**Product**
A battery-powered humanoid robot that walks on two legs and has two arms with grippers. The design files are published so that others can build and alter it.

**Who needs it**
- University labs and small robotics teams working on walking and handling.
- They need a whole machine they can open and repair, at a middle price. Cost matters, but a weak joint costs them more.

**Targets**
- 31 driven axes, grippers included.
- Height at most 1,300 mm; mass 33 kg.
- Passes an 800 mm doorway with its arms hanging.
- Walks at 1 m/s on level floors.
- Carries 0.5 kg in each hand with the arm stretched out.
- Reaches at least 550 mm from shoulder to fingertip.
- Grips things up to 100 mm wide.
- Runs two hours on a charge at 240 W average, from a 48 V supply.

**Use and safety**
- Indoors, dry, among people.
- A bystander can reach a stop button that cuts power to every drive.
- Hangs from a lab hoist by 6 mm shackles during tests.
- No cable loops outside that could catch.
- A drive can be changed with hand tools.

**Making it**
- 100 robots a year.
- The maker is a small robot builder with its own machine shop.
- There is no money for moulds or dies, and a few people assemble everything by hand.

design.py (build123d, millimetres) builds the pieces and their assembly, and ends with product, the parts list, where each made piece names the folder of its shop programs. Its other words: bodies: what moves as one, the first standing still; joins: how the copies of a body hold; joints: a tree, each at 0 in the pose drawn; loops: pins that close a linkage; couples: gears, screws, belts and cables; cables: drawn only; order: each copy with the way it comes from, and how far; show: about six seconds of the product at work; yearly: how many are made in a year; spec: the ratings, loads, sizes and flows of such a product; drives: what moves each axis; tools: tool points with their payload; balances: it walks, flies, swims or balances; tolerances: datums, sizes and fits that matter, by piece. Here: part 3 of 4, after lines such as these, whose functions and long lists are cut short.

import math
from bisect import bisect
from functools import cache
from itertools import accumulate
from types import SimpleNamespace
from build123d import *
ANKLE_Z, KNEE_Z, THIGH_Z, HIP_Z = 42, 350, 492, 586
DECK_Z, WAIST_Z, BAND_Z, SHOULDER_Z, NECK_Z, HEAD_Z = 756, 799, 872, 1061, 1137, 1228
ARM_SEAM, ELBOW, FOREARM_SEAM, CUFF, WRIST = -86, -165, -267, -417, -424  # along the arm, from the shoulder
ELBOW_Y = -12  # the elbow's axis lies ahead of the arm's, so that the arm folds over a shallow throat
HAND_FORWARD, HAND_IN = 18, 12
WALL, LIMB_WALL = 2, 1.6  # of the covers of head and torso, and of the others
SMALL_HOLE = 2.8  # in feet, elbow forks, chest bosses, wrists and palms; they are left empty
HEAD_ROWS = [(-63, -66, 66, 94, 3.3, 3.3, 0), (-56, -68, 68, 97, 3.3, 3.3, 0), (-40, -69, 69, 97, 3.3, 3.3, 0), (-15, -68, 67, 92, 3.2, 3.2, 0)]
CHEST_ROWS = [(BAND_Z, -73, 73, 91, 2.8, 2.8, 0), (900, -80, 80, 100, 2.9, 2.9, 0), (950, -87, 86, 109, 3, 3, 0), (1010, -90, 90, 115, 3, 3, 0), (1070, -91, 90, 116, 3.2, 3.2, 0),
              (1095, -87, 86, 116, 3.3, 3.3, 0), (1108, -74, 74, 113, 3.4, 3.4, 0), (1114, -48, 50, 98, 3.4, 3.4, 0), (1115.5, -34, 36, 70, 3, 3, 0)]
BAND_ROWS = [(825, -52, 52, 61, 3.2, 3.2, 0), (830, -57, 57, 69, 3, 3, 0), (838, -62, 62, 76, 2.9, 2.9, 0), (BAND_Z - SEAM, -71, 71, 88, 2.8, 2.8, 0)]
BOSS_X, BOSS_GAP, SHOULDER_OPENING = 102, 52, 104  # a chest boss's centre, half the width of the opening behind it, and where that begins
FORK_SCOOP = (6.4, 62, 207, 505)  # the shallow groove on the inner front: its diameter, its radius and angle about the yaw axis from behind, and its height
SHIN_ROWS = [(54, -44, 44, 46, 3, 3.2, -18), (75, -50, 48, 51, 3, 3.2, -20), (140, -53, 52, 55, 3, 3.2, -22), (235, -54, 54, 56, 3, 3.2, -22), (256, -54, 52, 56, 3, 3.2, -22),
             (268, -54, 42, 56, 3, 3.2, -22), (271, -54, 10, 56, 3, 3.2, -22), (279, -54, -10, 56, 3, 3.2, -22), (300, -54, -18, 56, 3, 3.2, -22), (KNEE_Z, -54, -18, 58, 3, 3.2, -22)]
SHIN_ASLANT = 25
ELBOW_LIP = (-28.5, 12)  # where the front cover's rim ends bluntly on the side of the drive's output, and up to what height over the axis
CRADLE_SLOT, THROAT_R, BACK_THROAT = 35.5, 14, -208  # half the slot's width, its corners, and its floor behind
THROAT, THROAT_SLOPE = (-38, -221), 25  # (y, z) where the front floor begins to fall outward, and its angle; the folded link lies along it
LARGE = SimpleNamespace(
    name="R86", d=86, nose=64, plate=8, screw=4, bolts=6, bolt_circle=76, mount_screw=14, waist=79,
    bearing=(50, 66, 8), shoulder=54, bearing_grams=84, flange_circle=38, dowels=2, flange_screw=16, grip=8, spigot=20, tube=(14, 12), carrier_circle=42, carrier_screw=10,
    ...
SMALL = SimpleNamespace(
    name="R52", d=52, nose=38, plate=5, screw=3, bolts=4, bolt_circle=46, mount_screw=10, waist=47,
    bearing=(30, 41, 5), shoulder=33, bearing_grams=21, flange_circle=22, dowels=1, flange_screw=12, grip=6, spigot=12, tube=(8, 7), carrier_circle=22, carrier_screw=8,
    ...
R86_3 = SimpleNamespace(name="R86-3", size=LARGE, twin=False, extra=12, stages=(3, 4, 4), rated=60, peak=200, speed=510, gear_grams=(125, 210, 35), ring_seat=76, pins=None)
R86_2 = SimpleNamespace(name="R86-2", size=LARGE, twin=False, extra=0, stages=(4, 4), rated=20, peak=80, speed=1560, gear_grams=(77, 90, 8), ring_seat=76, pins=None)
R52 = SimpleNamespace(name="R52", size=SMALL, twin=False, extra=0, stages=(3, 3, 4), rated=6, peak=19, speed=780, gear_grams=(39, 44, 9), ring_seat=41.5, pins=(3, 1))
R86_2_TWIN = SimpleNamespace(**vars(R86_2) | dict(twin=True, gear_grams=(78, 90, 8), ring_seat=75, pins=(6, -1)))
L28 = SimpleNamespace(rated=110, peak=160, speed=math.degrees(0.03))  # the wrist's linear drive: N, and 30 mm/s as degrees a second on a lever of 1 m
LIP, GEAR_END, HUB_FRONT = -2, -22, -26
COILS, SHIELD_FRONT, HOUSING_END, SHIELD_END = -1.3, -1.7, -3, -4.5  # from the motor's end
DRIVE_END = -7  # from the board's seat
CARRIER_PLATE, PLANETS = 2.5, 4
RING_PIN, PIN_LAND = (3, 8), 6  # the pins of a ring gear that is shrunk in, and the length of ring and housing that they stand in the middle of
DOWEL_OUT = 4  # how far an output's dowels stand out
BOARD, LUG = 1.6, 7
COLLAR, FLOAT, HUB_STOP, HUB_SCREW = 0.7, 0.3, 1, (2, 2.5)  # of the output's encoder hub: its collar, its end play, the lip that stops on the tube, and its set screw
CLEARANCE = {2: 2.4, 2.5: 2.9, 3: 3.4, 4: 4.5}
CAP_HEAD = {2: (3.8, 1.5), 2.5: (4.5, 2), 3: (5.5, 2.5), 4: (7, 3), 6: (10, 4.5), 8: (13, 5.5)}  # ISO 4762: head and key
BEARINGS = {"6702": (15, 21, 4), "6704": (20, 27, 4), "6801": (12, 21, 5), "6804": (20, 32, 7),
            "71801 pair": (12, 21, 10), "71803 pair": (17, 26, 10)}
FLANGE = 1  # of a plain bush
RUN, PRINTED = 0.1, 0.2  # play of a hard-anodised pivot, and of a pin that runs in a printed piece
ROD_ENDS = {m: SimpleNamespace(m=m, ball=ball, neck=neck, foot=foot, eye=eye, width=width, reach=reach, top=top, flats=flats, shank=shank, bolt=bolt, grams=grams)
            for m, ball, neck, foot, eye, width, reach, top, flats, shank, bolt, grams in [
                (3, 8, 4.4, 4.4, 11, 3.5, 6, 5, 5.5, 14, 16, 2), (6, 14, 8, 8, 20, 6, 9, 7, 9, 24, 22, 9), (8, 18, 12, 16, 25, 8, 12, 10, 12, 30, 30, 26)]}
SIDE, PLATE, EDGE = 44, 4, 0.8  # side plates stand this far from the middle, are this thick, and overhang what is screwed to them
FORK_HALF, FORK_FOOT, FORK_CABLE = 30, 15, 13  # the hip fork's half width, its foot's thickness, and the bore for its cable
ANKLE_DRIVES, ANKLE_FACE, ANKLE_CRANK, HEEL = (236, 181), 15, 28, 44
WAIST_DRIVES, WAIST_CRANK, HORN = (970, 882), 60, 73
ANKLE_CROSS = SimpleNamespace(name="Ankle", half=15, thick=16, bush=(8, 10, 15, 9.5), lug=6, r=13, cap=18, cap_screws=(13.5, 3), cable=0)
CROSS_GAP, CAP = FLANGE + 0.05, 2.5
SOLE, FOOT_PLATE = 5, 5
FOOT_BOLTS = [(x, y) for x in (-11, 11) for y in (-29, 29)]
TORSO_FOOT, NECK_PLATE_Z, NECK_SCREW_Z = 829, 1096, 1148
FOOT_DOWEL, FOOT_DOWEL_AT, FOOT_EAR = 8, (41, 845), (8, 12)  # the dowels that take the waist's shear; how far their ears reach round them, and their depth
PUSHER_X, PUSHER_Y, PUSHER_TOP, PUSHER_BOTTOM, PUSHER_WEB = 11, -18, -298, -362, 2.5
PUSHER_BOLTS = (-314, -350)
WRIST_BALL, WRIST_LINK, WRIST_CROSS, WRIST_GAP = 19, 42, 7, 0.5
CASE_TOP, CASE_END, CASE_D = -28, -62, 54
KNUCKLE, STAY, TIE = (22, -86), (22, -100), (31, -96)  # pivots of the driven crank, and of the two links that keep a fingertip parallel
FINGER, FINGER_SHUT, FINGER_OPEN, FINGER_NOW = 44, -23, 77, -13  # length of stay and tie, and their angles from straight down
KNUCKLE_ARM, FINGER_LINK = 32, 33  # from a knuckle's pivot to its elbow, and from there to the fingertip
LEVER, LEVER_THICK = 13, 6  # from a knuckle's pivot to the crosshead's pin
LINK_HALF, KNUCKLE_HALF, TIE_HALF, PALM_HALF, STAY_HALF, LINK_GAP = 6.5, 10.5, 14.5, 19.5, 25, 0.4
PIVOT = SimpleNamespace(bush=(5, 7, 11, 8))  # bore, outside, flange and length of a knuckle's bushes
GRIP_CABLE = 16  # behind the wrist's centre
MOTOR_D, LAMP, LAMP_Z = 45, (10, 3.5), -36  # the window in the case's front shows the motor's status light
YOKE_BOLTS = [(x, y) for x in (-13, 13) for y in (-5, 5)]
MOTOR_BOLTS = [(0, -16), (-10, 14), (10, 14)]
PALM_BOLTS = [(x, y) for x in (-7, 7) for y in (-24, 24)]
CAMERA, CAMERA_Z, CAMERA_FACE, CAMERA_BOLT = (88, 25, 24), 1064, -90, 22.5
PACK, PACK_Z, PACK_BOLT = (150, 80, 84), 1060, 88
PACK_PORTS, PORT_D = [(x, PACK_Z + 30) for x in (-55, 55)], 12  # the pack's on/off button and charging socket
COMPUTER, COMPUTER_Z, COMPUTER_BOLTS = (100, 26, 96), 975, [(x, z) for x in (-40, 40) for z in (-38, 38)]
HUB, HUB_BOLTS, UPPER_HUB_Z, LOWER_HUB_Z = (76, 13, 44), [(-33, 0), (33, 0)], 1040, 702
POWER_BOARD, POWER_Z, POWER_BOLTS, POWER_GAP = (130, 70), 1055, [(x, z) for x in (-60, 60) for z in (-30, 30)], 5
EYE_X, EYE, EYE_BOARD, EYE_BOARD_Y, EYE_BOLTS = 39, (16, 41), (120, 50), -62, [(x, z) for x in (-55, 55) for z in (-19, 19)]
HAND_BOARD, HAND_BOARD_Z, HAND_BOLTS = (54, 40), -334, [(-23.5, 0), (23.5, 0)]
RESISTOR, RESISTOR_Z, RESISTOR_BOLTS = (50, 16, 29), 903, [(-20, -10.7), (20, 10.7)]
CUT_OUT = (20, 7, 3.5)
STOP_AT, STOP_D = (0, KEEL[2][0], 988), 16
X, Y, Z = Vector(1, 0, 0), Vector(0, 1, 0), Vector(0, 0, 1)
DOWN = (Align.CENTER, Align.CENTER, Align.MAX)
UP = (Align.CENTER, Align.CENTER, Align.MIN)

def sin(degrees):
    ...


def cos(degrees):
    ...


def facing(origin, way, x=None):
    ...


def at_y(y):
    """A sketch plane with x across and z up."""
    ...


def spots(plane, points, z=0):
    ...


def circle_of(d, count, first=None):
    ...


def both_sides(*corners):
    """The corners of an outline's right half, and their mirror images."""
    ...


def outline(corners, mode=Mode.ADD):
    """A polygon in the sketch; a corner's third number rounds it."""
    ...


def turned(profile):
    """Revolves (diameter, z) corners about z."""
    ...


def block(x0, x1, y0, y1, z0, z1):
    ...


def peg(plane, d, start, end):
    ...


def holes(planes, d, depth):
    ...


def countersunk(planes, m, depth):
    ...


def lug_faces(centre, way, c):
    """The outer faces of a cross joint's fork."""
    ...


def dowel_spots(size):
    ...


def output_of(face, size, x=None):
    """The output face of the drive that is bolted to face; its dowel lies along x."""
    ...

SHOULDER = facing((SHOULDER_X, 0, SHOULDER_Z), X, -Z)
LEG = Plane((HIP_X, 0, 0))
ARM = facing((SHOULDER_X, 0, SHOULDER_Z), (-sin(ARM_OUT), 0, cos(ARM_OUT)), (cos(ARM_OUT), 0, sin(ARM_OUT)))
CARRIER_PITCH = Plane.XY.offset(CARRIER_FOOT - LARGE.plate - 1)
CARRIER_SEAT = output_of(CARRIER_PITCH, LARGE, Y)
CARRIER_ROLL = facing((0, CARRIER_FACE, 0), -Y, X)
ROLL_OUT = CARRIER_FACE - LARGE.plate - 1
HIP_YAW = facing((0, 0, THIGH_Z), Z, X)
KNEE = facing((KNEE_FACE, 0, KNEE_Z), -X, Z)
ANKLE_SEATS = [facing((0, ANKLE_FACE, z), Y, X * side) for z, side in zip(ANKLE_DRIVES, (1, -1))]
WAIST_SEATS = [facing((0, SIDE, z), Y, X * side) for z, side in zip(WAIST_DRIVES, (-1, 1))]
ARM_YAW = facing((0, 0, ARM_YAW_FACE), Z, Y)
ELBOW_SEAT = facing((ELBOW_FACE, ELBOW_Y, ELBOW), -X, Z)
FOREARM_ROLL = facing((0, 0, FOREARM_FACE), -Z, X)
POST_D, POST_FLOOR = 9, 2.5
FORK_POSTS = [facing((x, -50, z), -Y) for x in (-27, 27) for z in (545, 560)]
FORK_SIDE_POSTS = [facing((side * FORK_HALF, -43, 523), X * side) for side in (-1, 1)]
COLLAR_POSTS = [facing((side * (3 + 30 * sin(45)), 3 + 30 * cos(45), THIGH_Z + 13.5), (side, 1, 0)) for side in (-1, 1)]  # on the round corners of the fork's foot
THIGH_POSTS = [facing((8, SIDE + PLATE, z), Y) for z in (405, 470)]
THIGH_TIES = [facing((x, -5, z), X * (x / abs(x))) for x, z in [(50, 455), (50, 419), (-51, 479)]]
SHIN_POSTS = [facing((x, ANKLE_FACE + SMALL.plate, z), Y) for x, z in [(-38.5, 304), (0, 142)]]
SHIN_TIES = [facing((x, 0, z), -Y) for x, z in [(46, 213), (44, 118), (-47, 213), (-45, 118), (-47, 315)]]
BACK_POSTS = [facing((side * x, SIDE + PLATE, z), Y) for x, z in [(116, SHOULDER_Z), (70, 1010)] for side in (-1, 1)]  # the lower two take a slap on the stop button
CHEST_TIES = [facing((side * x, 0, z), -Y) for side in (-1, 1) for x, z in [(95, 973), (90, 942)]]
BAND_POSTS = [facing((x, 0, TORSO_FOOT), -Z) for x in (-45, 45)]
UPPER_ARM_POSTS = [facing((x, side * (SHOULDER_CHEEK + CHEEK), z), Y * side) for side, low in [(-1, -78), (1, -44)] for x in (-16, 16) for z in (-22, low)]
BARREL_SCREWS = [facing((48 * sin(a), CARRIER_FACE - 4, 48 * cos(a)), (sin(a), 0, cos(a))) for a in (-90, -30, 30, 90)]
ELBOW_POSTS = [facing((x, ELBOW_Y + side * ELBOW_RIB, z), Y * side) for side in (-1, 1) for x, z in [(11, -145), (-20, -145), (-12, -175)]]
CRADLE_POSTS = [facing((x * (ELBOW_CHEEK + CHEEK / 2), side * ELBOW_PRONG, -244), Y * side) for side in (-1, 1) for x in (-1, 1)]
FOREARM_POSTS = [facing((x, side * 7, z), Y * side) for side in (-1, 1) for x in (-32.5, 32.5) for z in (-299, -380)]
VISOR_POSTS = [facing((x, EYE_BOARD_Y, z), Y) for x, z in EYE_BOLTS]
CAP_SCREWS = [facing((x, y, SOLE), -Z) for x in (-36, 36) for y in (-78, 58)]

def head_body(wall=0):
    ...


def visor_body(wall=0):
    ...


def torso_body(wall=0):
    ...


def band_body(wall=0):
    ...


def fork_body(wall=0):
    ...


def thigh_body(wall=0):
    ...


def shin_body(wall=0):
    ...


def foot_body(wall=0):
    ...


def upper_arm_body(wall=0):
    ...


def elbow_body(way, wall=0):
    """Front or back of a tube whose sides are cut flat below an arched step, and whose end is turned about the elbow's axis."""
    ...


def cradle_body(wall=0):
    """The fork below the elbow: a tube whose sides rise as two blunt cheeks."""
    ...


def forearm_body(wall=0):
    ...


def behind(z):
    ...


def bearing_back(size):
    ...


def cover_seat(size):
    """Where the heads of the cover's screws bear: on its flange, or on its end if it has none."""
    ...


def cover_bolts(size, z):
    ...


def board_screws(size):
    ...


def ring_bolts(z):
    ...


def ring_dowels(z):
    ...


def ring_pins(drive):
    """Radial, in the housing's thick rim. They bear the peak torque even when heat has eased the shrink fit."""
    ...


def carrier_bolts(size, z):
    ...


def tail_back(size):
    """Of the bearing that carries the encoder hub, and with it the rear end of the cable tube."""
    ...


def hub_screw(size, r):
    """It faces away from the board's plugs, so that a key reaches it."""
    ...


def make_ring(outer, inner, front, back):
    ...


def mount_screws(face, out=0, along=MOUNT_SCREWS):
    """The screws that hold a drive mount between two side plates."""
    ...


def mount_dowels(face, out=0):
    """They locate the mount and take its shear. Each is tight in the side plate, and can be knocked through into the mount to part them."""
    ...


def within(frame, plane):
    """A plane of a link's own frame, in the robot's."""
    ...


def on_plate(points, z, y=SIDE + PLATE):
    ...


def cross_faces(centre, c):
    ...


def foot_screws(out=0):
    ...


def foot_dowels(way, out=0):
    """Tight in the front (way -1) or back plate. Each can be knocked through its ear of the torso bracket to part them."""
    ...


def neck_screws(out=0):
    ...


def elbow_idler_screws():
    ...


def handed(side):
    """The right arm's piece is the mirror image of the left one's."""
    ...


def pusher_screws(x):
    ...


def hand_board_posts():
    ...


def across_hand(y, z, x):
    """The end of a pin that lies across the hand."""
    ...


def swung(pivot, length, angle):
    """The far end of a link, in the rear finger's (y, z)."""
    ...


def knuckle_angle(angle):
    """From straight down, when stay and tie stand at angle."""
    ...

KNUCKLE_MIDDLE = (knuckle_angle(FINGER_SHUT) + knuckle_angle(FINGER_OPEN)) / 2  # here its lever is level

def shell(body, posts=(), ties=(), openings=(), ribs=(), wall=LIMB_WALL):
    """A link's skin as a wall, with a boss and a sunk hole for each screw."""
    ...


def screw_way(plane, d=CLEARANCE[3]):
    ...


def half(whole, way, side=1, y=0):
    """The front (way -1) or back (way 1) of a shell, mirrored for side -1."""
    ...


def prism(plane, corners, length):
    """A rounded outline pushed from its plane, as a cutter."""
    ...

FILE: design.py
@cache
def fork_shell():
    cheek = prism(facing((0, FORK_POSTS[0].origin.Y, 0), Y, X), both_sides((FORK_HALF + 1.5, -508), (FORK_HALF + 1.5, -526), (34, -534), (34, -HIP_Z - 34, 33)), 21)
    d, r, angle, z = FORK_SCOOP
    groove = facing((r * sin(angle), r * cos(angle), z), (cos(angle), -sin(angle), 0))
    scoop, backing = peg(groove, d, -20, 20), peg(groove, d + 2 * LIMB_WALL, -20, 20)  # the wall follows the groove inside
    return shell(fork_body, FORK_POSTS + FORK_SIDE_POSTS + COLLAR_POSTS, (), [cheek.cut(*(peg(p, POST_D, 0, 9) for p in FORK_SIDE_POSTS)), scoop], [backing])


def make_fork_cover(way, side=1):
    return half(fork_shell(), way, side, y=-29)


def thigh_tab(tie, y0, y1):
    """The back cover's tongue under the front cover's rim."""
    x = sorted([tie.origin.X, tie.offset(-6).origin.X])
    return block(*x, y0, y1, tie.origin.Z - POST_D / 2, tie.origin.Z + POST_D / 2)


@cache
def thigh_shell():
    return shell(thigh_body, THIGH_POSTS + THIGH_TIES, (), [peg(KNEE, 99, -20, 10)], [thigh_tab(p, 0.5, 60) for p in THIGH_TIES])


def make_thigh_cover(way, side=1):
    with BuildPart() as cover:
        add(half(thigh_shell(), way), clean=False)
        if way > 0:
            add([thigh_tab(p, p.origin.Y - POST_D / 2, 2) for p in THIGH_TIES])
            holes(THIGH_TIES, 4, 6)
        if side < 0:
            mirror(about=Plane.XZ, mode=Mode.REPLACE)
    return cover.part


@cache
def shin_shell():
    knee = facing((SHIN_ROWS[-1][2], 0, KNEE_Z), X)
    return shell(shin_body, SHIN_POSTS, SHIN_TIES, [
        peg(knee, 103, -6, 10),
        prism(facing((-22, 0, 0), X, Y), both_sides((40, 264, 6), (40, 320)), 30),
        prism(facing((-60, 0, 0), X, Y), [(26, 40), (70, 40), (70, 132), (38, 120, 12)], 120),  # the rods come out above the heel
        prism(facing((-38, 0, 0), X, Y), [(30, 298, 5), (19, 270, 10), (30, 258, 10), (70, 236), (70, 298)], 100)])  # room for the thigh when the knee folds


def make_shin_cover(way, side=1):
    """Longer than the printer's bed, so it is drawn lying aslant on it."""
    with BuildPart() as cover:
        add(half(shin_shell(), way, side).transform_shape(Matrix(Rot(X=way * side * SHIN_ASLANT).wrapped.Transformation())), clean=False)
    return cover.part


def make_foot_cap():
    low = SOLE + FOOT_PLATE
    ankle = prism(Plane.XY.offset(low + 12), both_sides((40, -58, 26), (40, 62, 20)), 20)
    small = [peg(p, SMALL_HOLE, 0, 30) for p in spots(Plane.XY, [(0, -82), (-48, 2), (48, 2)], low + 5)]
    with BuildPart() as cap:
        add(shell(foot_body, ribs=[peg(p, POST_D, -40, 0) for p in CAP_SCREWS], openings=[ankle, *small]), clean=False)
        holes([p.offset(-FOOT_PLATE) for p in CAP_SCREWS], 4, 6.5)
    return cap.part


@cache
def torso_shell():
    camera = prism(at_y(-60), both_sides((CAMERA[0] / 2 + 0.5, CAMERA_Z - 12.5, 12), (CAMERA[0] / 2 + 0.5, CAMERA_Z + 12.5, 12)), 40)
    shoulders = [prism(facing((side * SHOULDER_OPENING, 0, 0), X * side, Y * side), both_sides((BOSS_GAP + 0.5, SHOULDER_Z - 47, 10), (BOSS_GAP + 0.5, SHOULDER_Z + 60)), 60) for side in (-1, 1)]
    rods = [prism(facing((0, 40, 0), Y, X), [(side * 33, -860), (side * 100, -860), (side * 100, -932, 10), (side * 33, -932, 6)], 70) for side in (-1, 1)]
    vents = [block(-30, 30, 130, 140, z, z + 4) for z in range(1030, 1090, 10)]
    stop, ports = facing(STOP_AT, Y), [peg(facing((x, 130, z), Y), PORT_D + 1.5, 0, 10) for x, z in PACK_PORTS]
    small = [peg(facing((0, -78, SHOULDER_Z), X * side), SMALL_HOLE, 135, 160) for side in (-1, 1)]
    return shell(torso_body, BACK_POSTS, CHEST_TIES, [camera, *shoulders, *rods, *vents, *ports, *small, peg(Plane.XY.offset(1105), 53, 0, 20), peg(stop, STOP_D + 0.3, -6, 1)], wall=WALL)


def make_chest_cover():
    return half(torso_shell(), -1)


def make_back_cover():
    """Its four posts stand on the back plate; the upper two reach it across the shoulders' openings."""
    with BuildPart() as cover:
        add(half(torso_shell(), 1), clean=False)
        add([peg(p, POST_D, 0, BOSS_GAP + 1 - p.origin.Y) - screw_way(p) for p in BACK_POSTS[:2]], clean=False)
    return cover.part


def make_waist_band():
    """Open behind, where the cranks swing."""
    with BuildPart() as band:
        add(shell(band_body, openings=[block(-33, 33, -46, 80, 815, 834), block(-100, 100, SIDE - 2, 90, 815, 880)], ribs=[peg(p, 12, 0, 6) for p in BAND_POSTS], wall=WALL), clean=False)
        countersunk([p.offset(TORSO_FOOT - BAND_ROWS[0][0]) for p in BAND_POSTS], 3, 4)
    return band.part


def make_neck_collar():
    seat, deck = NECK_PLATE_Z + 8, CHEST_ROWS[-1][0] + 0.3
    with BuildPart() as collar:
        with BuildSketch(Plane.XZ):
            outline([(12.2, seat), (26, seat), (26, deck), (35, deck), (35, deck + 0.8), (30, deck + 2, 5), (29, NECK_Z - 0.2), (27, NECK_Z - 0.2), (27, deck + 4), (24, deck + 1), (24, seat + 3), (12.2, seat + 3)])
        revolve(axis=Axis.Z)
    return collar.part


def chin(gap):
    return prism(at_y(-50), both_sides((36 + gap, -72), (28 + gap, -54 + gap, 4)), 50)


@cache
def visor_shell():
    return shell(visor_body, ribs=[peg(p, 7.5, -30, -BOARD) for p in VISOR_POSTS], wall=WALL)


def eye_window(x, gap=0):
    return prism(at_y(-70), [(x + u * (EYE[0] / 2 + gap), v * (EYE[1] / 2 + gap), EYE[0] / 2 + gap - 0.05) for u, v in [(-1, -1), (1, -1), (1, 1), (-1, 1)]], 20)


def make_head_shell():
    """With the chin, the neck's sleeve, a rim for the visor, and posts through which eye board and visor are screwed from behind."""
    front, neck = HEAD_ROWS[0][0], Plane.XY.offset(NECK_Z - HEAD_Z)
    screw = facing((0, 12.2, NECK_SCREW_Z - HEAD_Z), Y)
    with BuildPart() as head:
        add(shell(head_body, VISOR_POSTS, ribs=[block(-100, 100, front - 2, front + WALL, -80, 80) - prism(at_y(-50), both_sides((86, -54, 44), (86, 58, 48)), 30)], wall=WALL), clean=False)
        add(visor_shell() & chin(0), clean=False)
        add([peg(neck, 56, 0, 10), peg(neck, 54, 10, 33)], clean=False)
        add([peg(neck, 24.4, -1, 40), peg(screw, CLEARANCE[3], -2, POST_FLOOR), peg(screw, 6.4, POST_FLOOR, 30)], mode=Mode.SUBTRACT, clean=False)
    return head.part


def make_visor():
    with BuildPart() as visor:
        add(visor_shell(), clean=False)
        add([chin(0.3), eye_window(-EYE_X, 0.15), eye_window(EYE_X, 0.15)], mode=Mode.SUBTRACT)
        holes([p.offset(-BOARD) for p in VISOR_POSTS], 4, 6)
    return visor.part


def make_eye():
    """A milky bar, flush with the visor."""
    with BuildPart() as eye:
        add(eye_window(EYE_X))
        add(visor_body(), mode=Mode.INTERSECT)
    return eye.part


def make_board(sizes, bolts):
    with BuildPart() as board:
        with BuildSketch():
            RectangleRounded(*sizes, 3)
            with Locations(*bolts):
                Circle(1.6, mode=Mode.SUBTRACT)
        extrude(amount=BOARD)
    return board.part


def make_eye_board():
    return make_board(EYE_BOARD, EYE_BOLTS)


def make_power_board():
    return make_board(POWER_BOARD, POWER_BOLTS)


def make_hand_board():
    return make_board(HAND_BOARD, HAND_BOLTS)


def make_shoulder_barrel():
    """The white band round a shoulder roll drive, open toward the carrier."""
    with BuildPart() as band:
        with BuildSketch(at_y(ROLL_OUT + 1.5)):
            Circle(48)
            Circle(45.1, mode=Mode.SUBTRACT)
            outline(both_sides((60, -24), (60, -60)), Mode.SUBTRACT)
        extrude(amount=-2 * ROLL_OUT - 3, dir=Y)
        countersunk([facing((p.origin.X, side * p.origin.Y, p.origin.Z), p.z_dir) for p in BARREL_SCREWS[2:] for side in (-1, 1)], 3, 3.5)
    return band.part


@cache
def upper_arm_shell():
    slot = [prism(facing((x, 0, 0), X, Y), both_sides((33, low, 8), (33, 60)), 60) for x, low in [(0, -29), (-60, -46)]]
    return shell(upper_arm_body, UPPER_ARM_POSTS, (), slot)


def make_upper_arm_cover(way, side=1):
    return half(upper_arm_shell(), way, side)


def make_elbow_cover(way, side=1):
    axis, posts = facing((0, ELBOW_Y, ELBOW), X), [p for p in ELBOW_POSTS if p.z_dir.Y * way > 0]
    with BuildPart() as cover:
        add(shell(lambda wall=0: elbow_body(way, wall), posts, (), [peg(axis, 69, -40, -24), peg(axis, 46, 24, 40)]), clean=False)
        if way < 0:
            add(block(-40, ELBOW_LIP[0], -60, 0, ELBOW - 40, ELBOW + ELBOW_LIP[1]), mode=Mode.SUBTRACT, clean=False)
        handed(side)
    return cover.part


def throat_bevel(wall):
    """It falls outward through the fork's front, and leaves a narrow rim."""
    with BuildSketch(at_y(THROAT[0])) as throat:
        outline(both_sides((CRADLE_SLOT + wall, THROAT[1] - wall / cos(THROAT_SLOPE), THROAT_R + wall), (CRADLE_SLOT + wall, -90)))
    return Solid.extrude(throat.sketch.face(), Vector(0, -cos(THROAT_SLOPE), -sin(THROAT_SLOPE)) * 30)


@cache
def cradle_shell():
    front, back = (prism(at_y(y), both_sides((CRADLE_SLOT, floor, THROAT_R), (CRADLE_SLOT, -120)), 60) for y, floor in [(0, THROAT[1]), (60, BACK_THROAT)])
    small = [peg(facing((0, -16, z), X * side), SMALL_HOLE, 42, 60) for side in (-1, 1) for z in (-183, -227)]
    return shell(cradle_body, CRADLE_POSTS, (), [front.fuse(back, throat_bevel(0)), *small], [throat_bevel(LIMB_WALL)])


def make_cradle_cover(way):
    return half(cradle_shell(), way)


def panel_window(gap):
    return prism(at_y(70), [(-14 - gap, -388 - gap, 20), (70, -388 - gap), (70, -291 + gap), (-14 - gap, -291 + gap, 20)], 140)


@cache
def forearm_shell():
    return shell(forearm_body, FOREARM_POSTS, (), [prism(Plane.XY.offset(CUFF - 5), both_sides((35.5, -35, 14), (35.5, 26, 20)), 10)])


def make_forearm_cover(side=1):
    return half(forearm_shell() - panel_window(0.3), -1, side)


def make_forearm_panel(side=1):
    return half(forearm_shell() & panel_window(0), -1, side)


# ---- Bought parts ----
def make_screw(standard, m, length):
    head, key = CAP_HEAD[m]
    top, outside = {"ISO10642": (0, [(2.24 * m, 0), (m, -0.62 * m)]), "ISO7380": (0.55 * m, [(1.2 * m, 0.55 * m), (1.9 * m, 0), (m, 0)]), "ISO4762": (m, [(head, m), (head, 0), (m, 0)])}[standard]
    with BuildPart() as screw:
        turned([(0, top), *outside, (m, -length), (0, -length)])
        with BuildSketch(Plane.XY.offset(top)):
            RegularPolygon((key if standard == "ISO4762" else key - 0.5) / 2, 6, major_radius=False)
        extrude(amount=-0.55 * m if standard == "ISO4762" else -0.4 * m, mode=Mode.SUBTRACT)
    return screw.part


def make_set_screw(m, length):
    with BuildPart() as screw:
        Cylinder(m / 2, length, align=DOWN)
        with BuildSketch():
            RegularPolygon(0.225 * m, 6, major_radius=False)
        extrude(amount=-m / 2, mode=Mode.SUBTRACT)
    return screw.part


def make_dowel(d, length):
    with BuildPart() as dowel:
        Cylinder(d / 2, length, align=UP)
    return dowel.part


def make_bearing_ring(number, outer):
    bore, d, width = BEARINGS[number]
    split_d = bore + 0.32 * (d - bore)
    return make_ring(d, split_d + 0.2, width, 0) if outer else make_ring(split_d, bore, width, 0)


def make_rod_ball(end):
    """About its centre, with a neck to each side; its seat is at -z."""
    with BuildPart() as ball:
        Sphere(end.ball / 2)
        add(peg(Plane.XY, end.neck, -end.reach, end.top))
        if end.foot > end.neck:  # so that the bolt's preload holds it flat under the waist's peak of 3.3 kN
            turned([(0, -end.reach), (end.foot, -end.reach), (end.foot, 1 - end.reach), (end.neck, 3.5 - end.reach), (0, 3.5 - end.reach)])
        holes([Plane.XY.offset(end.ball)], end.m + 0.1, 2 * end.ball)
    return ball.part


def make_rod_eye(end):
    """About the ball's centre; the shank points along x."""
    with BuildPart() as eye:
        Cylinder(end.eye / 2, end.width)
        with BuildSketch():
            outline([(0, -end.flats / 3), (end.eye / 2 + 2, -end.flats / 3), (end.eye / 2 + 2, end.flats / 3), (0, end.flats / 3)])
        extrude(amount=end.width / 2, both=True)
        add(peg(Plane.YZ, end.flats, end.eye / 2 + 1, end.shank))
        Sphere(end.ball / 2 + 0.03, mode=Mode.SUBTRACT)
        holes([Plane.YZ.offset(end.shank)], end.m, 1.5 * end.m + 2)
    return eye.part


def make_pusher_case():
    """An L28 linear drive; its rod runs along z through the origin."""
    with BuildPart() as case:
        with BuildSketch(Plane.XY.offset(PUSHER_BOTTOM)):
            outline(both_sides((10, -12.5, 5), (10, -PUSHER_WEB - PUSHER_Y, 1)))
        extrude(amount=PUSHER_TOP - PUSHER_BOTTOM)
        holes([facing((0, 0, PUSHER_BOTTOM), -Z)], 7.1, 46)
        holes([facing((0, -PUSHER_WEB - PUSHER_Y, z), Y) for z in PUSHER_BOLTS], 3, 7)
    return case.part


def make_pusher_rod():
    """About the middle of its end block."""
    with BuildPart() as rod:
        Box(8, 8, 8)
        Cylinder(3.5, 46, align=UP)
        holes([facing((4, 0, 0), X)], 3, 8)
    return rod.part


def make_gripper_motor():
    """A flat motor whose hollow rotor drives a lead screw."""
    with BuildPart() as motor:
        turned([(MOTOR_D - RUN, CASE_TOP - 6), (MOTOR_D - RUN, CASE_TOP - 24), (4.1, CASE_TOP - 24), (4.1, CASE_TOP - 6)])
        holes(spots(Plane.XY, MOTOR_BOLTS, CASE_TOP - 6), 3, 6)
    return motor.part


def make_gripper_screw():
    """From the top of the crosshead."""
    with BuildPart() as screw:
        turned([(0, 47), (4, 47), (4, 0), (3, 0), (3, -6), (0, -6)])
    return screw.part


def make_cable_bushing():
    with BuildPart() as bushing:
        turned([(7, 1.5), (7, 0), (5.2, 0), (5.2, -9), (3.4, -9), (3.4, 1.5)])
    return bushing.part


def make_shaft_bushing():
    """For the mouth of a small drive's hollow shaft, where a cable turns sharply into it."""
    with BuildPart() as bushing:
        turned([(10, 1), (10, 0), (7.2, 0), (7.2, -6), (5.4, -6), (5.4, -2), (8, 1)])
    return bushing.part


def make_unit(sizes, bolts, ears=3):
    """A boxed electronic unit that lies on z = 0 and is screwed down through sunk holes."""
    width, high, length = sizes
    with BuildPart() as unit:
        with BuildSketch():
            RectangleRounded(width, length, 3)
        extrude(amount=high)
        holes(spots(Plane.XY, bolts, high), CLEARANCE[3], high)
        holes(spots(Plane.XY, bolts, high), 6.4, high - ears)
    return unit.part


def make_computer():
    with BuildPart() as computer:
        add(make_unit(COMPUTER, COMPUTER_BOLTS))
        with BuildSketch(Plane.XY.offset(COMPUTER[1])):  # cooling fins
            with GridLocations(8, 0, 8, 1):
                Rectangle(5, COMPUTER[2])
        extrude(amount=-9, mode=Mode.SUBTRACT)
    return computer.part


def make_brake_resistor():
    """Its foot lies on z = 0, and its thermal cut-out on its back."""
    length, high, width = RESISTOR
    with BuildPart() as resistor:
        Box(length, 15, high, align=UP)
        Box(length, width, 2.5, align=UP)
        add(peg(facing((0, 0, high / 2), X), 2.5, -length / 2 - 8, length / 2 + 8))
        with Locations((0, 0, high)):
            Box(*CUT_OUT, align=UP)
        holes(spots(Plane.XY, RESISTOR_BOLTS, 2.5), CLEARANCE[3], 2.5)
    return resistor.part


def make_camera():
    """Its back lies on z = 0."""
    width, deep, high = CAMERA
    with BuildPart() as camera:
        with BuildSketch():
            SlotOverall(width, high)
        extrude(amount=deep)
        holes(spots(Plane.XY, [(-31, 0), (-6, 0), (19, 0), (33, 0)], deep), 8, 0.6)
        holes([facing((x, 2, 0), -Z) for x in (-CAMERA_BOLT, CAMERA_BOLT)], 3, 6)
    return camera.part


def make_battery():
    with BuildPart() as pack:
        Box(*PACK)
        fillet(pack.edges(), 4)
        add([peg(facing((x, PACK[1] / 2, z - PACK_Z), Y), PORT_D, 0, 5) for x, z in PACK_PORTS])
    return pack.part


def make_stop_nut():
    with BuildPart() as nut:
        with BuildSketch(Plane.XY.offset(-WALL)):
            RegularPolygon(9.5, 6, major_radius=False)
            Circle(STOP_D / 2, mode=Mode.SUBTRACT)
        extrude(amount=-3)
    return nut.part


def make_stop_button():
    """The panel's face is z = 0."""
    with BuildPart() as button:
        turned([(0, 19), (22, 18), (28, 14), (28, 10), (14, 8), (14, 4), (22, 4), (22, 0), (STOP_D, 0), (STOP_D, -26), (0, -26)])
    return button.part


# ---- Putting it together. Limbs are written for the left side, and mirrored for the right. ----
PLACES, BODIES, HARDWARE = {}, {"pelvis": []}, {}
JOINS, JOINTS, COUPLES, LOOPS, DRIVES, TOOLS, SOCKETS = [], [], [], [], [], [], {}
SIDES = {1: "left", -1: "right"}


def numbers(vector):
    return [round(v, 9) + 0.0 for v in vector]


class Bench:
    """A sub-assembly and its steps. Planes and directions are given in frame."""

    def __init__(self, name, side=1, frame=Plane.XY):
        self.name, self.side, self.frame, self.steps = name, side, frame, []

    def way(self, v):
        v = self.frame.from_local_coords(v) - self.frame.origin
        return Vector(self.side * v.X, v.Y, v.Z)

    def point(self, p):
        p = self.frame.from_local_coords(p)
        return Vector(self.side * p.X, p.Y, p.Z)

    def axis(self, v):
        return self.way(v) * self.side

    def plane(self, plane, across="y"):
        """On the right, a piece stands as its mirror image across its own x or y."""
        return facing(self.point(plane.origin), self.way(plane.z_dir), self.way(plane.x_dir) * (self.side if across == "x" else 1))

    def place(self, piece, body, plane=Plane.XY, across="y"):
        PLACES.setdefault(piece, []).append(self.plane(plane, across).location)
        BODIES.setdefault(body, []).append(copy := f"{piece}-{len(PLACES[piece])}")
        return copy

    def step(self, copies, way=None, travel=80):
        """way may be a list of moves, from the place outward."""
        move = {"path": [numbers(self.way(v)) for v in way]} if isinstance(way, list) else {"from": numbers(self.way(way).normalized()), "travel": travel} if way else {}
        self.steps.append({"put": copies, **move})

    def put(self, piece, body, plane=Plane.XY, way=None, travel=80, across="y"):
        self.step([copy := self.place(piece, body, plane, across)], way, travel)
        return copy

    def take(self, other, way=None, travel=150):
        self.steps.append({"group": other.name, "steps": other.steps})
        self.step(["@" + other.name], way, travel)

    def several(self, piece, body, planes, travel=40, aside=None):
        """Copies that each come in along their own z, after a move from aside if there is one."""
        copies, ways = [self.place(piece, body, p) for p in planes], {}
        for copy, plane in zip(copies, planes):
            ways.setdefault(tuple(numbers(plane.z_dir)), []).append(copy)
        for way, some in ways.items():
            self.step(some, [Vector(way) * travel, aside] if aside else Vector(way), travel)
        return copies

    def screws(self, standard, m, length, body, planes, lift=0, aside=None, well=12):
        piece = {"ISO4762": "Cap screw", "ISO7380": "Button screw", "ISO10642": "Countersunk screw"}[standard] + f" M{m}x{length}"
        HARDWARE[piece] = f"{standard} M{m}x{length}"
        return self.several(piece, body, [p.offset(lift) for p in planes], length + well, aside)

    def dowels(self, d, length, body, planes, host):
        """Pushed in until their ends lie at the planes."""
        HARDWARE[piece := f"Dowel {d}x{length}"] = f"ISO2338 {d}x{length}"
        JOINS.extend([copy, host, "press"] for copy in self.several(piece, body, [p.offset(-length) for p in planes], length + 20))

    def inserts(self, body, planes, host):
        JOINS.extend([copy, host, "glue"] for copy in self.several("Insert", body, planes, 8))

    def cover(self, piece, body, way, posts=(), length=8, across="y", plane=Plane.XY):
        copy = self.put(piece, body, plane, way, 120, across)
        self.screws("ISO4762", 3, length, body, posts, POST_FLOOR)
        return copy

    def cover_with_inserts(self, piece, body, way, inserts, posts=(), length=8, across="y", plane=Plane.XY):
        aside = Bench(f"{self.name} {piece.lower()}", self.side, self.frame)
        aside.inserts(body, inserts, copy := aside.put(piece, body, plane, across=across))
        self.take(aside, way, 120)
        self.screws("ISO4762", 3, length, body, posts, POST_FLOOR)
        return copy

    def bearing(self, number, plane, outer_body, inner_body, way=None):
        rings = [self.place(f"Bearing {number} outer ring", outer_body, plane), self.place(f"Bearing {number} inner ring", inner_body, plane)]
        self.step(rings, way or plane.z_dir, 30)
        return rings

    def joint(self, name, on, moves, at, axis, travel=None, kind="hinge"):
        JOINTS.append({"name": name, "type": kind, "on": on, "moves": moves, "at": numbers(self.point(at)), "axis": numbers(self.way(axis) if kind == "slide" else self.axis(axis)),
                       **({"range": list(travel)} if travel else {})})


def build_drive(bench, name, drive, face, on, moves, axis, travel=None, dowel=None, idler=False, flipped=False):
    """A rotary drive with its joint, on a bench of its own. A flipped drive has its housing on the link that it moves."""
    s, size = drive.size, drive.size.name
    case, output, rotor = (moves, on, name + " rotor") if flipped else (on, moves, name + " rotor")
    unit = Bench(name + " drive", 1, bench.plane(face, "x"))
    turning = facing((0, 0, 0), Z, unit.frame.to_local_coords(unit.frame.origin + bench.way(dowel or face.x_dir)))
    back = Plane.XY.offset(-drive.extra)
    twin = " twin" * drive.twin
    housing = unit.put(f"{drive.name}{twin} housing", case)
    if not drive.pins:
        unit.dowels(3, 12, case, ring_dowels(LIP), housing)
    nose = Bench(name + " output", 1, unit.frame)
    flange = nose.put(f"{size}{twin} output flange", output, turning)
    for z in (s.bearing[2], 0) if drive.twin else (0,):
        rings = [nose.place(f"{size} output bearing {ring} ring", body, Plane.XY.offset(z)) for ring, body in [("outer", case), ("inner", output)]]
        nose.step(rings, -Z, 30)
        JOINS.extend([ring, host, "press"] for ring, host in zip(rings, (housing, flange)))
    unit.take(nose, Z if drive.twin else -Z, 80)
    carrier = unit.put(f"{drive.name} planet carrier", output, turning, -Z)
    unit.screws("ISO10642", s.screw, s.carrier_screw, output, [within(turning, p) for p in carrier_bolts(s, bearing_back(s) - CARRIER_PLATE)])
    tube = unit.put(f"{drive.name} cable tube", output, way=-Z)
    ring_gear = unit.put(f"{drive.name}{twin} ring gear", case, way=-Z)
    if drive.pins:
        JOINS.append([ring_gear, housing, "press"])
        unit.dowels(*RING_PIN, case, ring_pins(drive), housing)
    else:
        unit.screws("ISO10642", 3, 14, case, ring_bolts(0))

    motor = Bench(name + " motor", 1, within(unit.frame, back))
    hub = motor.put(f"{size} stator hub", case)
    rotor_outer, rotor_inner = motor.bearing(s.rotor_bearing, Plane.XY.offset(HUB_FRONT - 10), case, rotor)
    stator = motor.put(f"{size} stator", case, way=Z, travel=30)
    shaft = motor.put(f"{size} rotor shaft", rotor, way=-Z, travel=40)
    can = motor.put(f"{size} rotor", rotor, way=Z, travel=40)
    sun = motor.put(f"{drive.name} sun gear", rotor, way=Z, travel=20)
    rotor_magnet = motor.put(f"{size} rotor encoder magnet", rotor, way=-Z, travel=20)
    if s is LARGE:
        JOINS.extend([pad, hub, "glue"] for pad in motor.several("R86 thermal pad", case, [facing((0, 0, s.motor_end + SHIELD_END), -Z, way) for way in (X, -X)], 20))
    motor.put(f"{size} driver board", case, behind(s.board_seat), -Z, 20)
    motor.screws("ISO4762", 2, 5, case, spots(behind(s.board_seat), board_screws(s), BOARD))
    unit.take(motor, -Z, 60)
    encoder, lid = (Bench(f"{name} {part}", 1, motor.frame) for part in ("encoder", "cover"))
    encoder_hub = encoder.put(f"{size} encoder hub", output)
    output_magnet = encoder.put(f"{size} output encoder magnet", output, way=Z, travel=20)
    unit.take(encoder, -Z, 20)
    HARDWARE[set_screw := "Set screw M{}x{}".format(*HUB_SCREW)] = "ISO4026 M{}x{}".format(*HUB_SCREW)
    unit.several(set_screw, output, [within(back, hub_screw(s, s.tube[0] / 2 + HUB_SCREW[1]))], 12)
    cover = lid.put(f"{size} idler cover" if idler else f"{size} cover", case)
    tail, _ = lid.bearing(s.tail, Plane.XY.offset(tail_back(s)), case, output)
    unit.take(lid, -Z, 20)
    unit.screws("ISO4762", s.cover_screw, s.cover_length, case, cover_bolts(s, cover_seat(s) - drive.extra))
    unit.dowels(s.screw, 2 * s.screw + DOWEL_OUT, output, spots(turning, dowel_spots(s), s.plate + 1 + DOWEL_OUT), flange)
    JOINS.extend([[tube, flange, "glue"], [carrier, flange, "press"], [sun, shaft, "press"], [tail, cover, "press"],
                  [stator, hub, "glue"], [can, shaft, "press"], [rotor_magnet, shaft, "glue"], [output_magnet, encoder_hub, "glue"],
                  [rotor_outer, hub, "press"], [rotor_inner, shaft, "press"]])
    unit.idler = None
    if idler:
        unit.idler, inner = unit.bearing(s.idler, behind(s.board_seat + DRIVE_END - s.idler_gap), output, case)
        JOINS.append([inner, cover, "press"])

    bench.joint(name, on, moves, output_of(face, s).origin, axis, travel)
    unit.joint(rotor, case, rotor, (0, 0, HUB_FRONT - 5 - drive.extra), Z)
    sense = round(bench.axis(axis).dot(unit.frame.z_dir)) * (-1 if flipped else 1)
    COUPLES.append({"follows": rotor, "drive": name, "ratio": sense * math.prod(drive.stages), "between": [sun, carrier], "unit": True})
    unit.motor = [stator, can]
    if travel:
        DRIVES.append({"joint": name, "by": unit.motor, "rated": drive.rated, "peak": drive.peak, "speed": drive.speed})
    unit.case, unit.output, unit.size, unit.face, unit.flange = case, output, s, face, flange
    unit.seat = output_of(face, s, dowel)
    SOCKETS[name] = SimpleNamespace(frame=unit.frame, drive=drive, case=case, output=output)
    return unit


def drive_pair(name, motors, rating, levers):
    """Two motors share the pitch and the roll of a cross joint. levers: the gain of each axis over one motor's output."""
    for axis, other, motor, lever in zip(("pitch", "roll"), ("roll", "pitch"), motors, levers):
        DRIVES.append({"joint": f"{name} {axis}", "by": motor, "with": f"{name} {other}",
                       "rated": round(2 * rating.rated * lever, 1), "peak": round(2 * rating.peak * lever, 1), "speed": round(rating.speed / lever)})


def bolt_housing(bench, unit, travel=90, way=None):
    """The drive comes from behind its plate, and is screwed from the front."""
    s = unit.size
    bench.take(unit, way or -unit.face.z_dir, travel)
    bench.screws("ISO10642", s.screw, s.mount_screw, unit.case, spots(unit.face, circle_of(s.bolt_circle, s.bolts), s.plate))


def bolt_output(bench, unit, seat=None):
    s = unit.size
    bench.screws("ISO4762", s.screw, s.flange_screw, unit.output, spots(seat or unit.seat, circle_of(s.flange_circle, s.bolts), s.grip))


def on_mount(bench, unit, piece, face=None):
    mounted = Bench(unit.name + " on its mount", bench.side, bench.frame)
    mounted.put(piece, unit.case, face or unit.face)
    bolt_housing(mounted, unit)
    return mounted


def fix_mount(bench, body, face, plate, way):
    """A drive mount's dowels and screws in the side plate that lies along its y (way 1) or against it."""
    own = lambda planes: [p for p in planes if p.z_dir.dot(face.y_dir) * way > 0]
    bench.dowels(4, 8, body, own(mount_dowels(face, PLATE)), plate)
    bench.screws("ISO7380", 4, 10, body, own(mount_screws(face, PLATE)))


def bushed_cross(bench, c, centre, body, way):
    cross = Bench(body, bench.side, bench.frame)
    copy = cross.put(f"{c.name} cross", body, Plane(centre))
    JOINS.extend([bush, copy, "press"] for bush in cross.several(f"{c.name} bush", body, cross_faces(centre, c), 20))
    bench.take(cross, way, 40)

def pin_cross(bench, c, centre, axis, fork_body, behind=None):
    """Two trunnions through a fork's lugs into the cross. behind: the second one's way in, if it isn't straight."""
    for end, way in zip(lug_faces(centre, axis, c), (None, behind)):
        bench.put(f"{c.name} trunnion", fork_body, end, way or end.z_dir, 40)
        bench.screws("ISO4762", 2.5, 8, fork_body, spots(end, circle_of(*c.cap_screws), CAP))


def link_rod(bench, name, piece, end, upper, upper_body, lower, lower_body, way):
    """A rod with a rod end at each side; upper and lower are the seats for its balls."""
    high, low = upper.offset(end.reach), lower.offset(end.reach)
    along = (high.origin - low.origin).normalized()
    rod = Bench(name, bench.side, bench.frame)
    rod.put(piece, name, facing(low.origin, along))
    for centre, body, toward in [(high, upper_body, -along), (low, lower_body, along)]:
        eye = facing(centre.origin, centre.z_dir - toward * centre.z_dir.dot(toward), toward)
        rod.step([rod.place(f"Rod end M{end.m} eye", name, eye), rod.place(f"Rod end M{end.m} ball", body, centre)], -toward, 30)
    bench.take(rod, way, 70)
    for centre, body in [(high, upper_body), (low, lower_body)]:
        bench.screws("ISO4762" if end.m == 8 else "ISO7380", end.m, end.bolt, body, [centre], end.top)
    bench.joint(name, upper_body, name, high.origin, along, kind="ball")
    LOOPS.append({"type": "ball", "between": [name, lower_body], "at": numbers(bench.point(low.origin)), "axis": numbers(bench.way(low.z_dir))})


def crank_seat(face, size, length):
    return spots(output_of(face, size), [(length, 0)], size.grip)[0]


def rod_centres(upper, lower, end):
    return (upper.offset(end.reach).origin - lower.offset(end.reach).origin).length


ANKLE_RODS = [(crank_seat(seat, SMALL, ANKLE_CRANK), facing(seat.x_dir * (ANKLE_CRANK - ROD_ENDS[6].reach) + Vector(0, HEEL, ANKLE_Z), seat.x_dir)) for seat in ANKLE_SEATS]
WAIST_RODS = [(crank_seat(seat, LARGE, WAIST_CRANK), facing(seat.x_dir * (WAIST_CRANK - ROD_ENDS[8].reach) + Vector(0, HORN, WAIST_Z), seat.x_dir)) for seat in WAIST_SEATS]


def build_shin(side):
    s, hand = SIDES[side], SIDES[side].title()
    shin, cross_body, foot = f"{s} shin", f"{s} ankle cross", f"{s} foot"
    bench = Bench(shin, side, LEG)
    bench.put(f"{hand} shin frame", shin)
    motors = []
    for seat, level in zip(ANKLE_SEATS, ("upper", "lower")):
        crank = f"{s} {level} ankle crank"
        bolt_housing(bench, unit := build_drive(bench, crank, R52, seat, shin, crank, Y))
        bench.put("Ankle crank", crank, unit.seat, Y, 30)
        bolt_output(bench, unit)
        motors.append(unit.motor)
    drive_pair(f"{s} ankle", motors, R52, (HEEL / ANKLE_CRANK, 1))
    centre = (0, 0, ANKLE_Z)
    bushed_cross(bench, ANKLE_CROSS, centre, cross_body, -Z)
    pin_cross(bench, ANKLE_CROSS, centre, X, shin)

    sole = Bench(foot, side, LEG)
    plate = sole.put("Foot plate", foot, across="x")
    sole.put("Foot bracket", foot, way=Z, across="x")
    sole.screws("ISO10642", 4, 12, foot, [facing((x, y, SOLE), -Z) for x, y in FOOT_BOLTS])
    sole.cover_with_inserts("Foot cap", foot, Z, [p.offset(-FOOT_PLATE) for p in CAP_SCREWS], across="x")
    sole.screws("ISO10642", 3, 10, foot, CAP_SCREWS)
    JOINS.append([sole.put("Sole", foot, way=-Z, across="x"), plate, "glue"])
    bench.take(sole, -Z, 60)
    pin_cross(bench, ANKLE_CROSS, centre, Y, foot)
    for (upper, lower), level, piece in zip(ANKLE_RODS, ("upper", "lower"), ("Long ankle rod", "Short ankle rod")):
        link_rod(bench, f"{s} {level} ankle rod", piece, ROD_ENDS[6], upper, f"{s} {level} ankle crank", lower, foot, Y + lower.z_dir * 0.3)
    bench.joint(f"{s} ankle pitch", shin, cross_body, centre, X, (-25, 25))
    bench.joint(f"{s} ankle roll", cross_body, foot, centre, Y, (-20, 20))
    return bench


def build_leg(side):
    """From the hip fork down, without its covers."""
    s = SIDES[side]
    fork, thigh, shin = f"{s} hip fork", f"{s} thigh", f"{s} shin"
    leg = Bench(f"{s} leg", side, LEG)
    frame = leg.put("Thigh frame", thigh)
    bolt_housing(leg, knee := build_drive(leg, f"{s} knee", R86_3, KNEE, thigh, shin, X, (0, 120)))
    yaw = build_drive(leg, f"{s} hip yaw", R86_2_TWIN, HIP_YAW.rotated((0, 0, 60)), fork, thigh, Z, (-86, 86), Y, flipped=True)
    leg.take(on_mount(leg, yaw, "Yaw mount", HIP_YAW), Z, 90)
    for way in (-1, 1):
        fix_mount(leg, thigh, HIP_YAW, frame, way)
    leg.put("Hip fork", fork, way=Z, across="x")
    bolt_output(leg, yaw)
    leg.take(build_shin(side), -X)
    bolt_output(leg, knee)
    return leg


def cover_leg(leg):
    s, hand = SIDES[leg.side], SIDES[leg.side].title()
    fork, thigh, shin = f"{s} hip fork", f"{s} thigh", f"{s} shin"
    leg.cover("Hip collar", fork, Y, COLLAR_POSTS, across="x")
    leg.cover(f"{hand} hip fork cover", fork, -Y, FORK_POSTS)
    leg.screws("ISO4762", 3, 8, fork, FORK_SIDE_POSTS, POST_FLOOR, well=22)
    leg.cover_with_inserts(f"{hand} thigh back cover", thigh, Y, THIGH_TIES, THIGH_POSTS, 6)
    leg.cover(f"{hand} thigh front cover", thigh, -Y, THIGH_TIES)
    leg.cover_with_inserts(f"{hand} shin back cover", shin, Y, SHIN_TIES, SHIN_POSTS, plane=Plane.XY.rotated((-SHIN_ASLANT, 0, 0)))
    leg.cover(f"{hand} shin front cover", shin, -Y, SHIN_TIES, plane=Plane.XY.rotated((SHIN_ASLANT, 0, 0)))


def build_carrier(robot, name, pitch, body, moves, travel, frame, idler=False):
    """A carrier on its pitch drive, with its roll drive. The shoulder's has an idler, the hip's twin bearings."""
    bench = Bench(name, pitch.side, frame)
    bench.steps = robot.steps
    bench.put("Roll carrier" if idler else "Hip carrier", body, way=Z, across="x")
    bolt_output(bench, pitch.unit, CARRIER_SEAT)
    up = frame.to_local_coords(frame.origin + (ARM.z_dir if idler else Z))
    bolt_housing(bench, roll := build_drive(bench, name, R86_2 if idler else R86_2_TWIN, CARRIER_ROLL, body, moves, -Y, travel, up, idler))
    return bench, roll


def pitch_drive(side, frame, name, drive, on, moves, axis, travel):
    bench = Bench(name, side, frame)
    bench.unit = build_drive(bench, name, drive, CARRIER_PITCH, on, moves, axis, travel, Y)
    return bench


HAND = Plane(ARM.location * Pos(0, 0, WRIST) * Rot(-HAND_FORWARD, 0, 0) * Rot(0, HAND_IN, 0))


def crosshead_z(angle):
    return KNUCKLE[1] - LEVER * math.tan(math.radians(knuckle_angle(angle) - KNUCKLE_MIDDLE))


def build_finger(bench, name, way, hand, slide, tip_piece, pad_piece):
    """Each pin is pressed into one of the metal links, and runs in what it joins that link to."""
    knuckle, link, stay, tie, tip = (f"{name} {part}" for part in ("knuckle", "finger link", "stay", "tie", "fingertip"))
    pivot, elbow, stay_top, stay_end, tie_top, tie_end = (Vector(0, way * y, z) for y, z in (
        KNUCKLE, swung(KNUCKLE, KNUCKLE_ARM, knuckle_angle(FINGER_NOW)), STAY, swung(STAY, FINGER, FINGER_NOW), TIE, swung(TIE, FINGER, FINGER_NOW)))
    lever, down = Vector(0, way * (KNUCKLE[0] - LEVER), crosshead_z(FINGER_NOW)) - pivot, stay_end - stay_top
    hung = lambda top, end: facing(top, top - end, X * way)
    pin = lambda d, length, at, body, host: bench.dowels(d, length, body, [facing(at + X * length / 2, X)], host)

    pin(PIVOT.bush[0], 36, pivot, knuckle, bench.put("Knuckle", knuckle, hung(pivot, elbow), -lever, 60, "x"))
    tie_copy = bench.put("Tie", tie, hung(tie_top, tie_end), down, 40, "x")
    bench.dowels(3, 8, tie, [facing(tie_top + X * u * (KNUCKLE_HALF + LINK_GAP + 8), X * u) for u in (-1, 1)], tie_copy)
    stay_copy = bench.put("Stay", stay, hung(stay_top, stay_end), down, 40, "x")
    pin(3, 2 * STAY_HALF, stay_top, stay, stay_copy)
    link_copy = bench.put("Finger link", link, hung(elbow, tie_end), Y * way - Z, 40, "x")
    pin(3, 20, elbow, link, link_copy)
    padded, end = Bench(tip, bench.side, HAND), facing(stay_end, Z, X * way)
    fingertip = padded.put(tip_piece, tip, end, across="x")
    JOINS.append([padded.put(pad_piece, tip, end, -Y * way, 20, "x"), fingertip, "glue"])
    bench.take(padded, -Z, 50)
    pin(3, 2 * STAY_HALF, stay_end, stay, stay_copy)
    pin(3, 36, tie_end, link, link_copy)
    for body, on, at in [(knuckle, hand, pivot), (link, knuckle, elbow), (stay, hand, stay_top), (tie, hand, tie_top), (tip, stay, stay_end)]:
        bench.joint(body, on, body, at, X * way)
    LOOPS.extend({"between": [link, body], "at": numbers(bench.point(tie_end)), "axis": numbers(bench.way(X))} for body in (tip, tie))
    LOOPS.append({"type": "slot", "between": [knuckle, slide], "at": numbers(bench.point(pivot + lever)), "axis": numbers(bench.way(X)), "along": numbers(bench.way(lever.normalized()))})


def build_hand(side):
    s = SIDES[side]
    hand, slide = f"{s} hand", f"{s} crosshead"
    bench = Bench(hand, side, HAND)
    case = bench.put("Gripper case", hand, across="x")
    JOINS.append([bench.put("Gripper lamp", hand, way=-Y, travel=20, across="x"), case, "glue"])
    head = Plane.XY.offset(crosshead_z(FINGER_NOW))
    motor = [bench.place("Gripper motor", hand, across="x"), bench.place("Gripper lead screw", slide, head.offset(3.5))]
    bench.step(motor, -Z)
    bench.screws("ISO10642", 3, 10, hand, spots(Plane.XY, MOTOR_BOLTS, CASE_TOP))
    pins = Bench(slide, side, HAND)
    crosshead = pins.put("Crosshead", slide, head)
    pins.dowels(3, 12, slide, [facing((6, y, head.origin.Z), X) for y in (LEVER - KNUCKLE[0], KNUCKLE[0] - LEVER)], crosshead)
    bench.take(pins, -Z, 30)
    palm = bench.put("Palm", hand, way=-Z, across="x")
    bench.screws("ISO4762", 2.5, 10, hand, [facing((x, y, CASE_END - 4), -Z) for x, y in PALM_BOLTS], well=40)
    seats = [across_hand(way * KNUCKLE[0], KNUCKLE[1], u * (PALM_HALF - FLANGE)) for way in (-1, 1) for u in (-1, 1)]
    JOINS.extend([bush, palm, "glue"] for bush in bench.several("Knuckle bush", hand, seats, 20))
    bench.joint(f"{s} grip", hand, slide, head.origin, -Z, [round(head.origin.Z - crosshead_z(a), 2) for a in (FINGER_SHUT, FINGER_OPEN)], "slide")
    DRIVES.append({"joint": f"{s} grip", "by": motor, "rated": 270, "peak": 400, "speed": 30})  # at the lead screw; about 30 N at each pad
    build_finger(bench, f"{s} rear", 1, hand, slide, "Thumb tip", "Thumb pad")
    build_finger(bench, f"{s} front", -1, hand, slide, "Fingertip", "Finger pad")
    yoke = bench.put("Wrist yoke", hand, way=Z, across="x")
    bench.screws("ISO4762", 3, 12, hand, spots(Plane.XY, YOKE_BOLTS, CASE_TOP + 7))
    JOINS.append([bench.put("Cable bushing", hand, Plane((0, GRIP_CABLE, CASE_TOP + 10)), Z, 30), yoke, "press"])
    TOOLS.append({"on": palm, "at": numbers(bench.point((0, 0, -172))), "payload_kg": 0.5})
    return bench


def build_wrist(arm, s):
    forearm, cross_body, hand = f"{s} forearm", f"{s} wrist cross", f"{s} hand"
    end, centre = ROD_ENDS[3], Vector(0, 0, WRIST)
    grip, tilted = Plane(ARM.location.inverse() * HAND.location), Plane(Pos(centre) * Rot(-HAND_FORWARD, 0, 0))
    links, motors = [], []
    for way, place in [(1, "outer"), (-1, "inner")]:
        pusher = f"{s} {place} pusher"
        lower = within(grip, facing((way * (WRIST_BALL - end.reach), PUSHER_Y, 0), X * way))
        ball = lower.offset(end.reach).origin
        z = ball.Z + math.sqrt(WRIST_LINK**2 - (way * (PUSHER_X + 4 + end.reach) - ball.X) ** 2 - (PUSHER_Y - ball.Y) ** 2)
        parts = [arm.place("Wrist drive case", forearm, Plane((way * PUSHER_X, PUSHER_Y, 0)), "x"), arm.place("Wrist drive rod", pusher, Plane((way * PUSHER_X, PUSHER_Y, z)), "x")]
        arm.step(parts, -Y)
        arm.screws("ISO4762", 3, 10, forearm, pusher_screws(way * PUSHER_X))
        arm.joint(pusher, forearm, pusher, (way * PUSHER_X, PUSHER_Y, z), Z, kind="slide")
        motors.append(parts)
        links.append((f"{s} {place} wrist link", "Wrist rod", end, facing((way * (PUSHER_X + 4), PUSHER_Y, z), X * way), pusher, lower, hand, X * way - Y * 0.3))
    drive_pair(f"{s} wrist", motors, L28, (-PUSHER_Y / 1000, WRIST_BALL / 1000))
    arm.several("Board spacer", forearm, hand_board_posts())
    arm.put("Hand board", forearm, facing((0, PUSHER_WEB + POWER_GAP, HAND_BOARD_Z), Y, X), Y, across="x")
    arm.screws("ISO4762", 3, 10, forearm, hand_board_posts(), POWER_GAP + BOARD)
    cross = arm.put("Wrist cross", cross_body, tilted, -Z, 30)
    arm.dowels(4, 10, cross_body, [facing(centre + X * way * 12.5, X * way) for way in (-1, 1)], cross)
    arm.take(build_hand(arm.side), -tilted.z_dir, 60)
    arm.dowels(4, 10, cross_body, [facing(centre + tilted.y_dir * way * 12.5, tilted.y_dir * way) for way in (-1, 1)], cross)
    for link in links:
        link_rod(arm, *link)
    arm.joint(f"{s} wrist pitch", forearm, cross_body, centre, -X, (-25 - HAND_FORWARD, 25 - HAND_FORWARD))
    arm.joint(f"{s} wrist roll", cross_body, hand, centre, tilted.y_dir, (-25 - HAND_IN, 25 - HAND_IN))


def build_arm(side):
    """From the shoulder fork down, without the covers above the forearm."""
    s = SIDES[side]
    upper, link, cradle, forearm = f"{s} upper arm", f"{s} elbow link", f"{s} elbow fork", f"{s} forearm"
    arm = Bench(f"{s} arm", side, ARM)
    named = lambda piece: piece if side > 0 else "Right " + piece.lower()
    arm.put(named("Elbow frame"), link)
    bolt_housing(arm, yaw := build_drive(arm, f"{s} arm yaw", R52, ARM_YAW, upper, link, Z, (-90, 90), flipped=True), way=[-Z * 10.5, X * 90])
    bolt_housing(arm, elbow := build_drive(arm, f"{s} elbow", R52, ELBOW_SEAT, link, cradle, -X, (0, 115), idler=True))
    JOINS.append([arm.put("Shaft bushing", upper, yaw.seat.offset(3), Z, 20), yaw.flange, "press"])
    arm.put("Shoulder fork", upper, way=Z, across="x")
    bolt_output(arm, yaw)
    fork = Bench(cradle, side, ARM)
    fork.put(named("Elbow fork"), cradle)
    bolt_housing(fork, roll := build_drive(fork, f"{s} forearm roll", R52, FOREARM_ROLL, cradle, forearm, Z, (-90, 90), Y), way=[Z * 11, X * 90])
    arm.take(fork, -X)
    bolt_output(arm, elbow)
    JOINS.append([elbow.idler, arm.put(named("Elbow cheek"), cradle, way=X), "press"])
    arm.screws("ISO10642", 3, 12, cradle, elbow_idler_screws())
    arm.put("Forearm frame", forearm, way=-Z, across="x")
    for way in (-1, 1):
        bolts = spots(roll.seat, circle_of(SMALL.flange_circle, SMALL.bolts), SMALL.grip)
        arm.screws("ISO4762", SMALL.screw, SMALL.flange_screw, forearm, [p for p in bolts if p.origin.Y * way > 0], aside=Y * way * 60)
    build_wrist(arm, s)
    for way, hand in [(-1, side), (1, -side)]:
        posts, suffix = [p for p in FOREARM_POSTS if p.origin.Y * way > 0], "A" if hand > 0 else "B"
        arm.cover(f"Forearm cover {suffix}", forearm, Y * way, posts[:2])
        arm.cover(f"Forearm panel {suffix}", forearm, Y * way, posts[2:])
    return arm


def build_torso():
    torso = Bench("torso")
    back_plate = torso.put("Back plate", "torso")
    motors = []
    for seat, level in zip(WAIST_SEATS, ("upper", "lower")):
        crank = f"{level} waist crank"
        bolt_housing(torso, unit := build_drive(torso, crank, R86_3, seat, "torso", crank, Y))
        torso.put("Waist crank", crank, unit.seat, Y, 30)
        bolt_output(torso, unit)
        motors.append(unit.motor)
    drive_pair("waist", motors, R86_3, (HORN / WAIST_CRANK, 1))
    torso.put("Torso bracket", "torso", way=-Z)
    torso.dowels(FOOT_DOWEL, 18, "torso", foot_dowels(1, LARGE.plate), back_plate)
    torso.screws("ISO7380", 4, 10, "torso", foot_screws(PLATE)[4:])
    spacers = on_plate(POWER_BOLTS, POWER_Z, SIDE)
    torso.several("Board spacer", "torso", [p.rotated((180, 0, 0)) for p in spacers])
    torso.put("Power board", "torso", facing((0, SIDE - POWER_GAP, POWER_Z), -Y, X), -Y)
    torso.screws("ISO4762", 3, 10, "torso", [p.rotated((180, 0, 0)) for p in spacers], POWER_GAP + BOARD)
    torso.shoulders = {}
    for side, s in SIDES.items():
        torso.shoulders[side] = pitch = pitch_drive(side, SHOULDER, f"{s} shoulder pitch", R86_2, "torso", f"{s} shoulder", -Z, (-150, 150))
        pitch.steps = torso.steps
        pitch.take(on_mount(pitch, pitch.unit, "Shoulder mount"), -Y)
        fix_mount(pitch, "torso", CARRIER_PITCH, back_plate, 1)
    neck = Bench("neck")
    JOINS.append([neck.put("Neck plate", "torso"), neck.put("Neck post", "torso", way=Z), "press"])
    torso.take(neck, Z)
    torso.screws("ISO10642", 4, 12, "torso", neck_screws(PLATE)[2:])

    front, face = Bench("front plate"), -SIDE - PLATE
    front_plate = front.put("Front plate", "torso")
    front.put("Computer", "torso", facing((0, face, COMPUTER_Z), -Y, X), -Y)
    front.screws("ISO4762", 3, 6, "torso", on_plate(COMPUTER_BOLTS, COMPUTER_Z, face), 3)
    front.put("Brake resistor", "torso", facing((0, face, RESISTOR_Z), -Y, X), -Y)
    front.screws("ISO4762", 3, 6, "torso", on_plate(RESISTOR_BOLTS, RESISTOR_Z, face), 2.5)
    front.put("Hub", "torso", facing((0, -SIDE, UPPER_HUB_Z), Y, X), Y)
    front.screws("ISO4762", 3, 6, "torso", [facing((x, -SIDE, UPPER_HUB_Z + z), Y) for x, z in HUB_BOLTS], 3)
    bolts = on_plate([(-CAMERA_BOLT, 0), (CAMERA_BOLT, 0)], CAMERA_Z + 2, face)
    front.several("Camera spacer", "torso", bolts)
    front.put("Camera", "torso", facing((0, CAMERA_FACE + CAMERA[1], CAMERA_Z), -Y, X), -Y)
    front.screws("ISO4762", 3, 25, "torso", [p.rotated((180, 0, 0)) for p in bolts], PLATE)
    torso.take(front, -Y)
    torso.dowels(FOOT_DOWEL, 14, "torso", foot_dowels(-1, PLATE), front_plate)
    torso.screws("ISO7380", 4, 10, "torso", foot_screws(PLATE)[:4])
    torso.screws("ISO10642", 4, 12, "torso", neck_screws(PLATE)[:2])
    for pitch in torso.shoulders.values():
        fix_mount(pitch, "torso", CARRIER_PITCH, front_plate, -1)
    torso.put("Waist band", "torso", way=-Z)
    torso.screws("ISO10642", 3, 10, "torso", BAND_POSTS, TORSO_FOOT - BAND_ROWS[0][0])
    return torso


def build_head():
    head = Bench("head", 1, Plane.XY.offset(HEAD_Z))
    head.put("Head shell", "torso")
    head.put("Eye board", "torso", facing((0, EYE_BOARD_Y, 0), -Y, X), -Y)
    face = Bench("face", 1, head.frame)
    visor = face.put("Visor", "torso")
    JOINS.extend([face.put("Eye", "torso", plane, -Y, 30), visor, "glue"] for plane in (Plane.XY, facing((0, 0, 0), -Z, -X)))
    face.inserts("torso", [p.offset(-BOARD) for p in VISOR_POSTS], visor)
    head.take(face, -Y, 50)
    head.screws("ISO4762", 3, 8, "torso", VISOR_POSTS, POST_FLOOR)
    return head
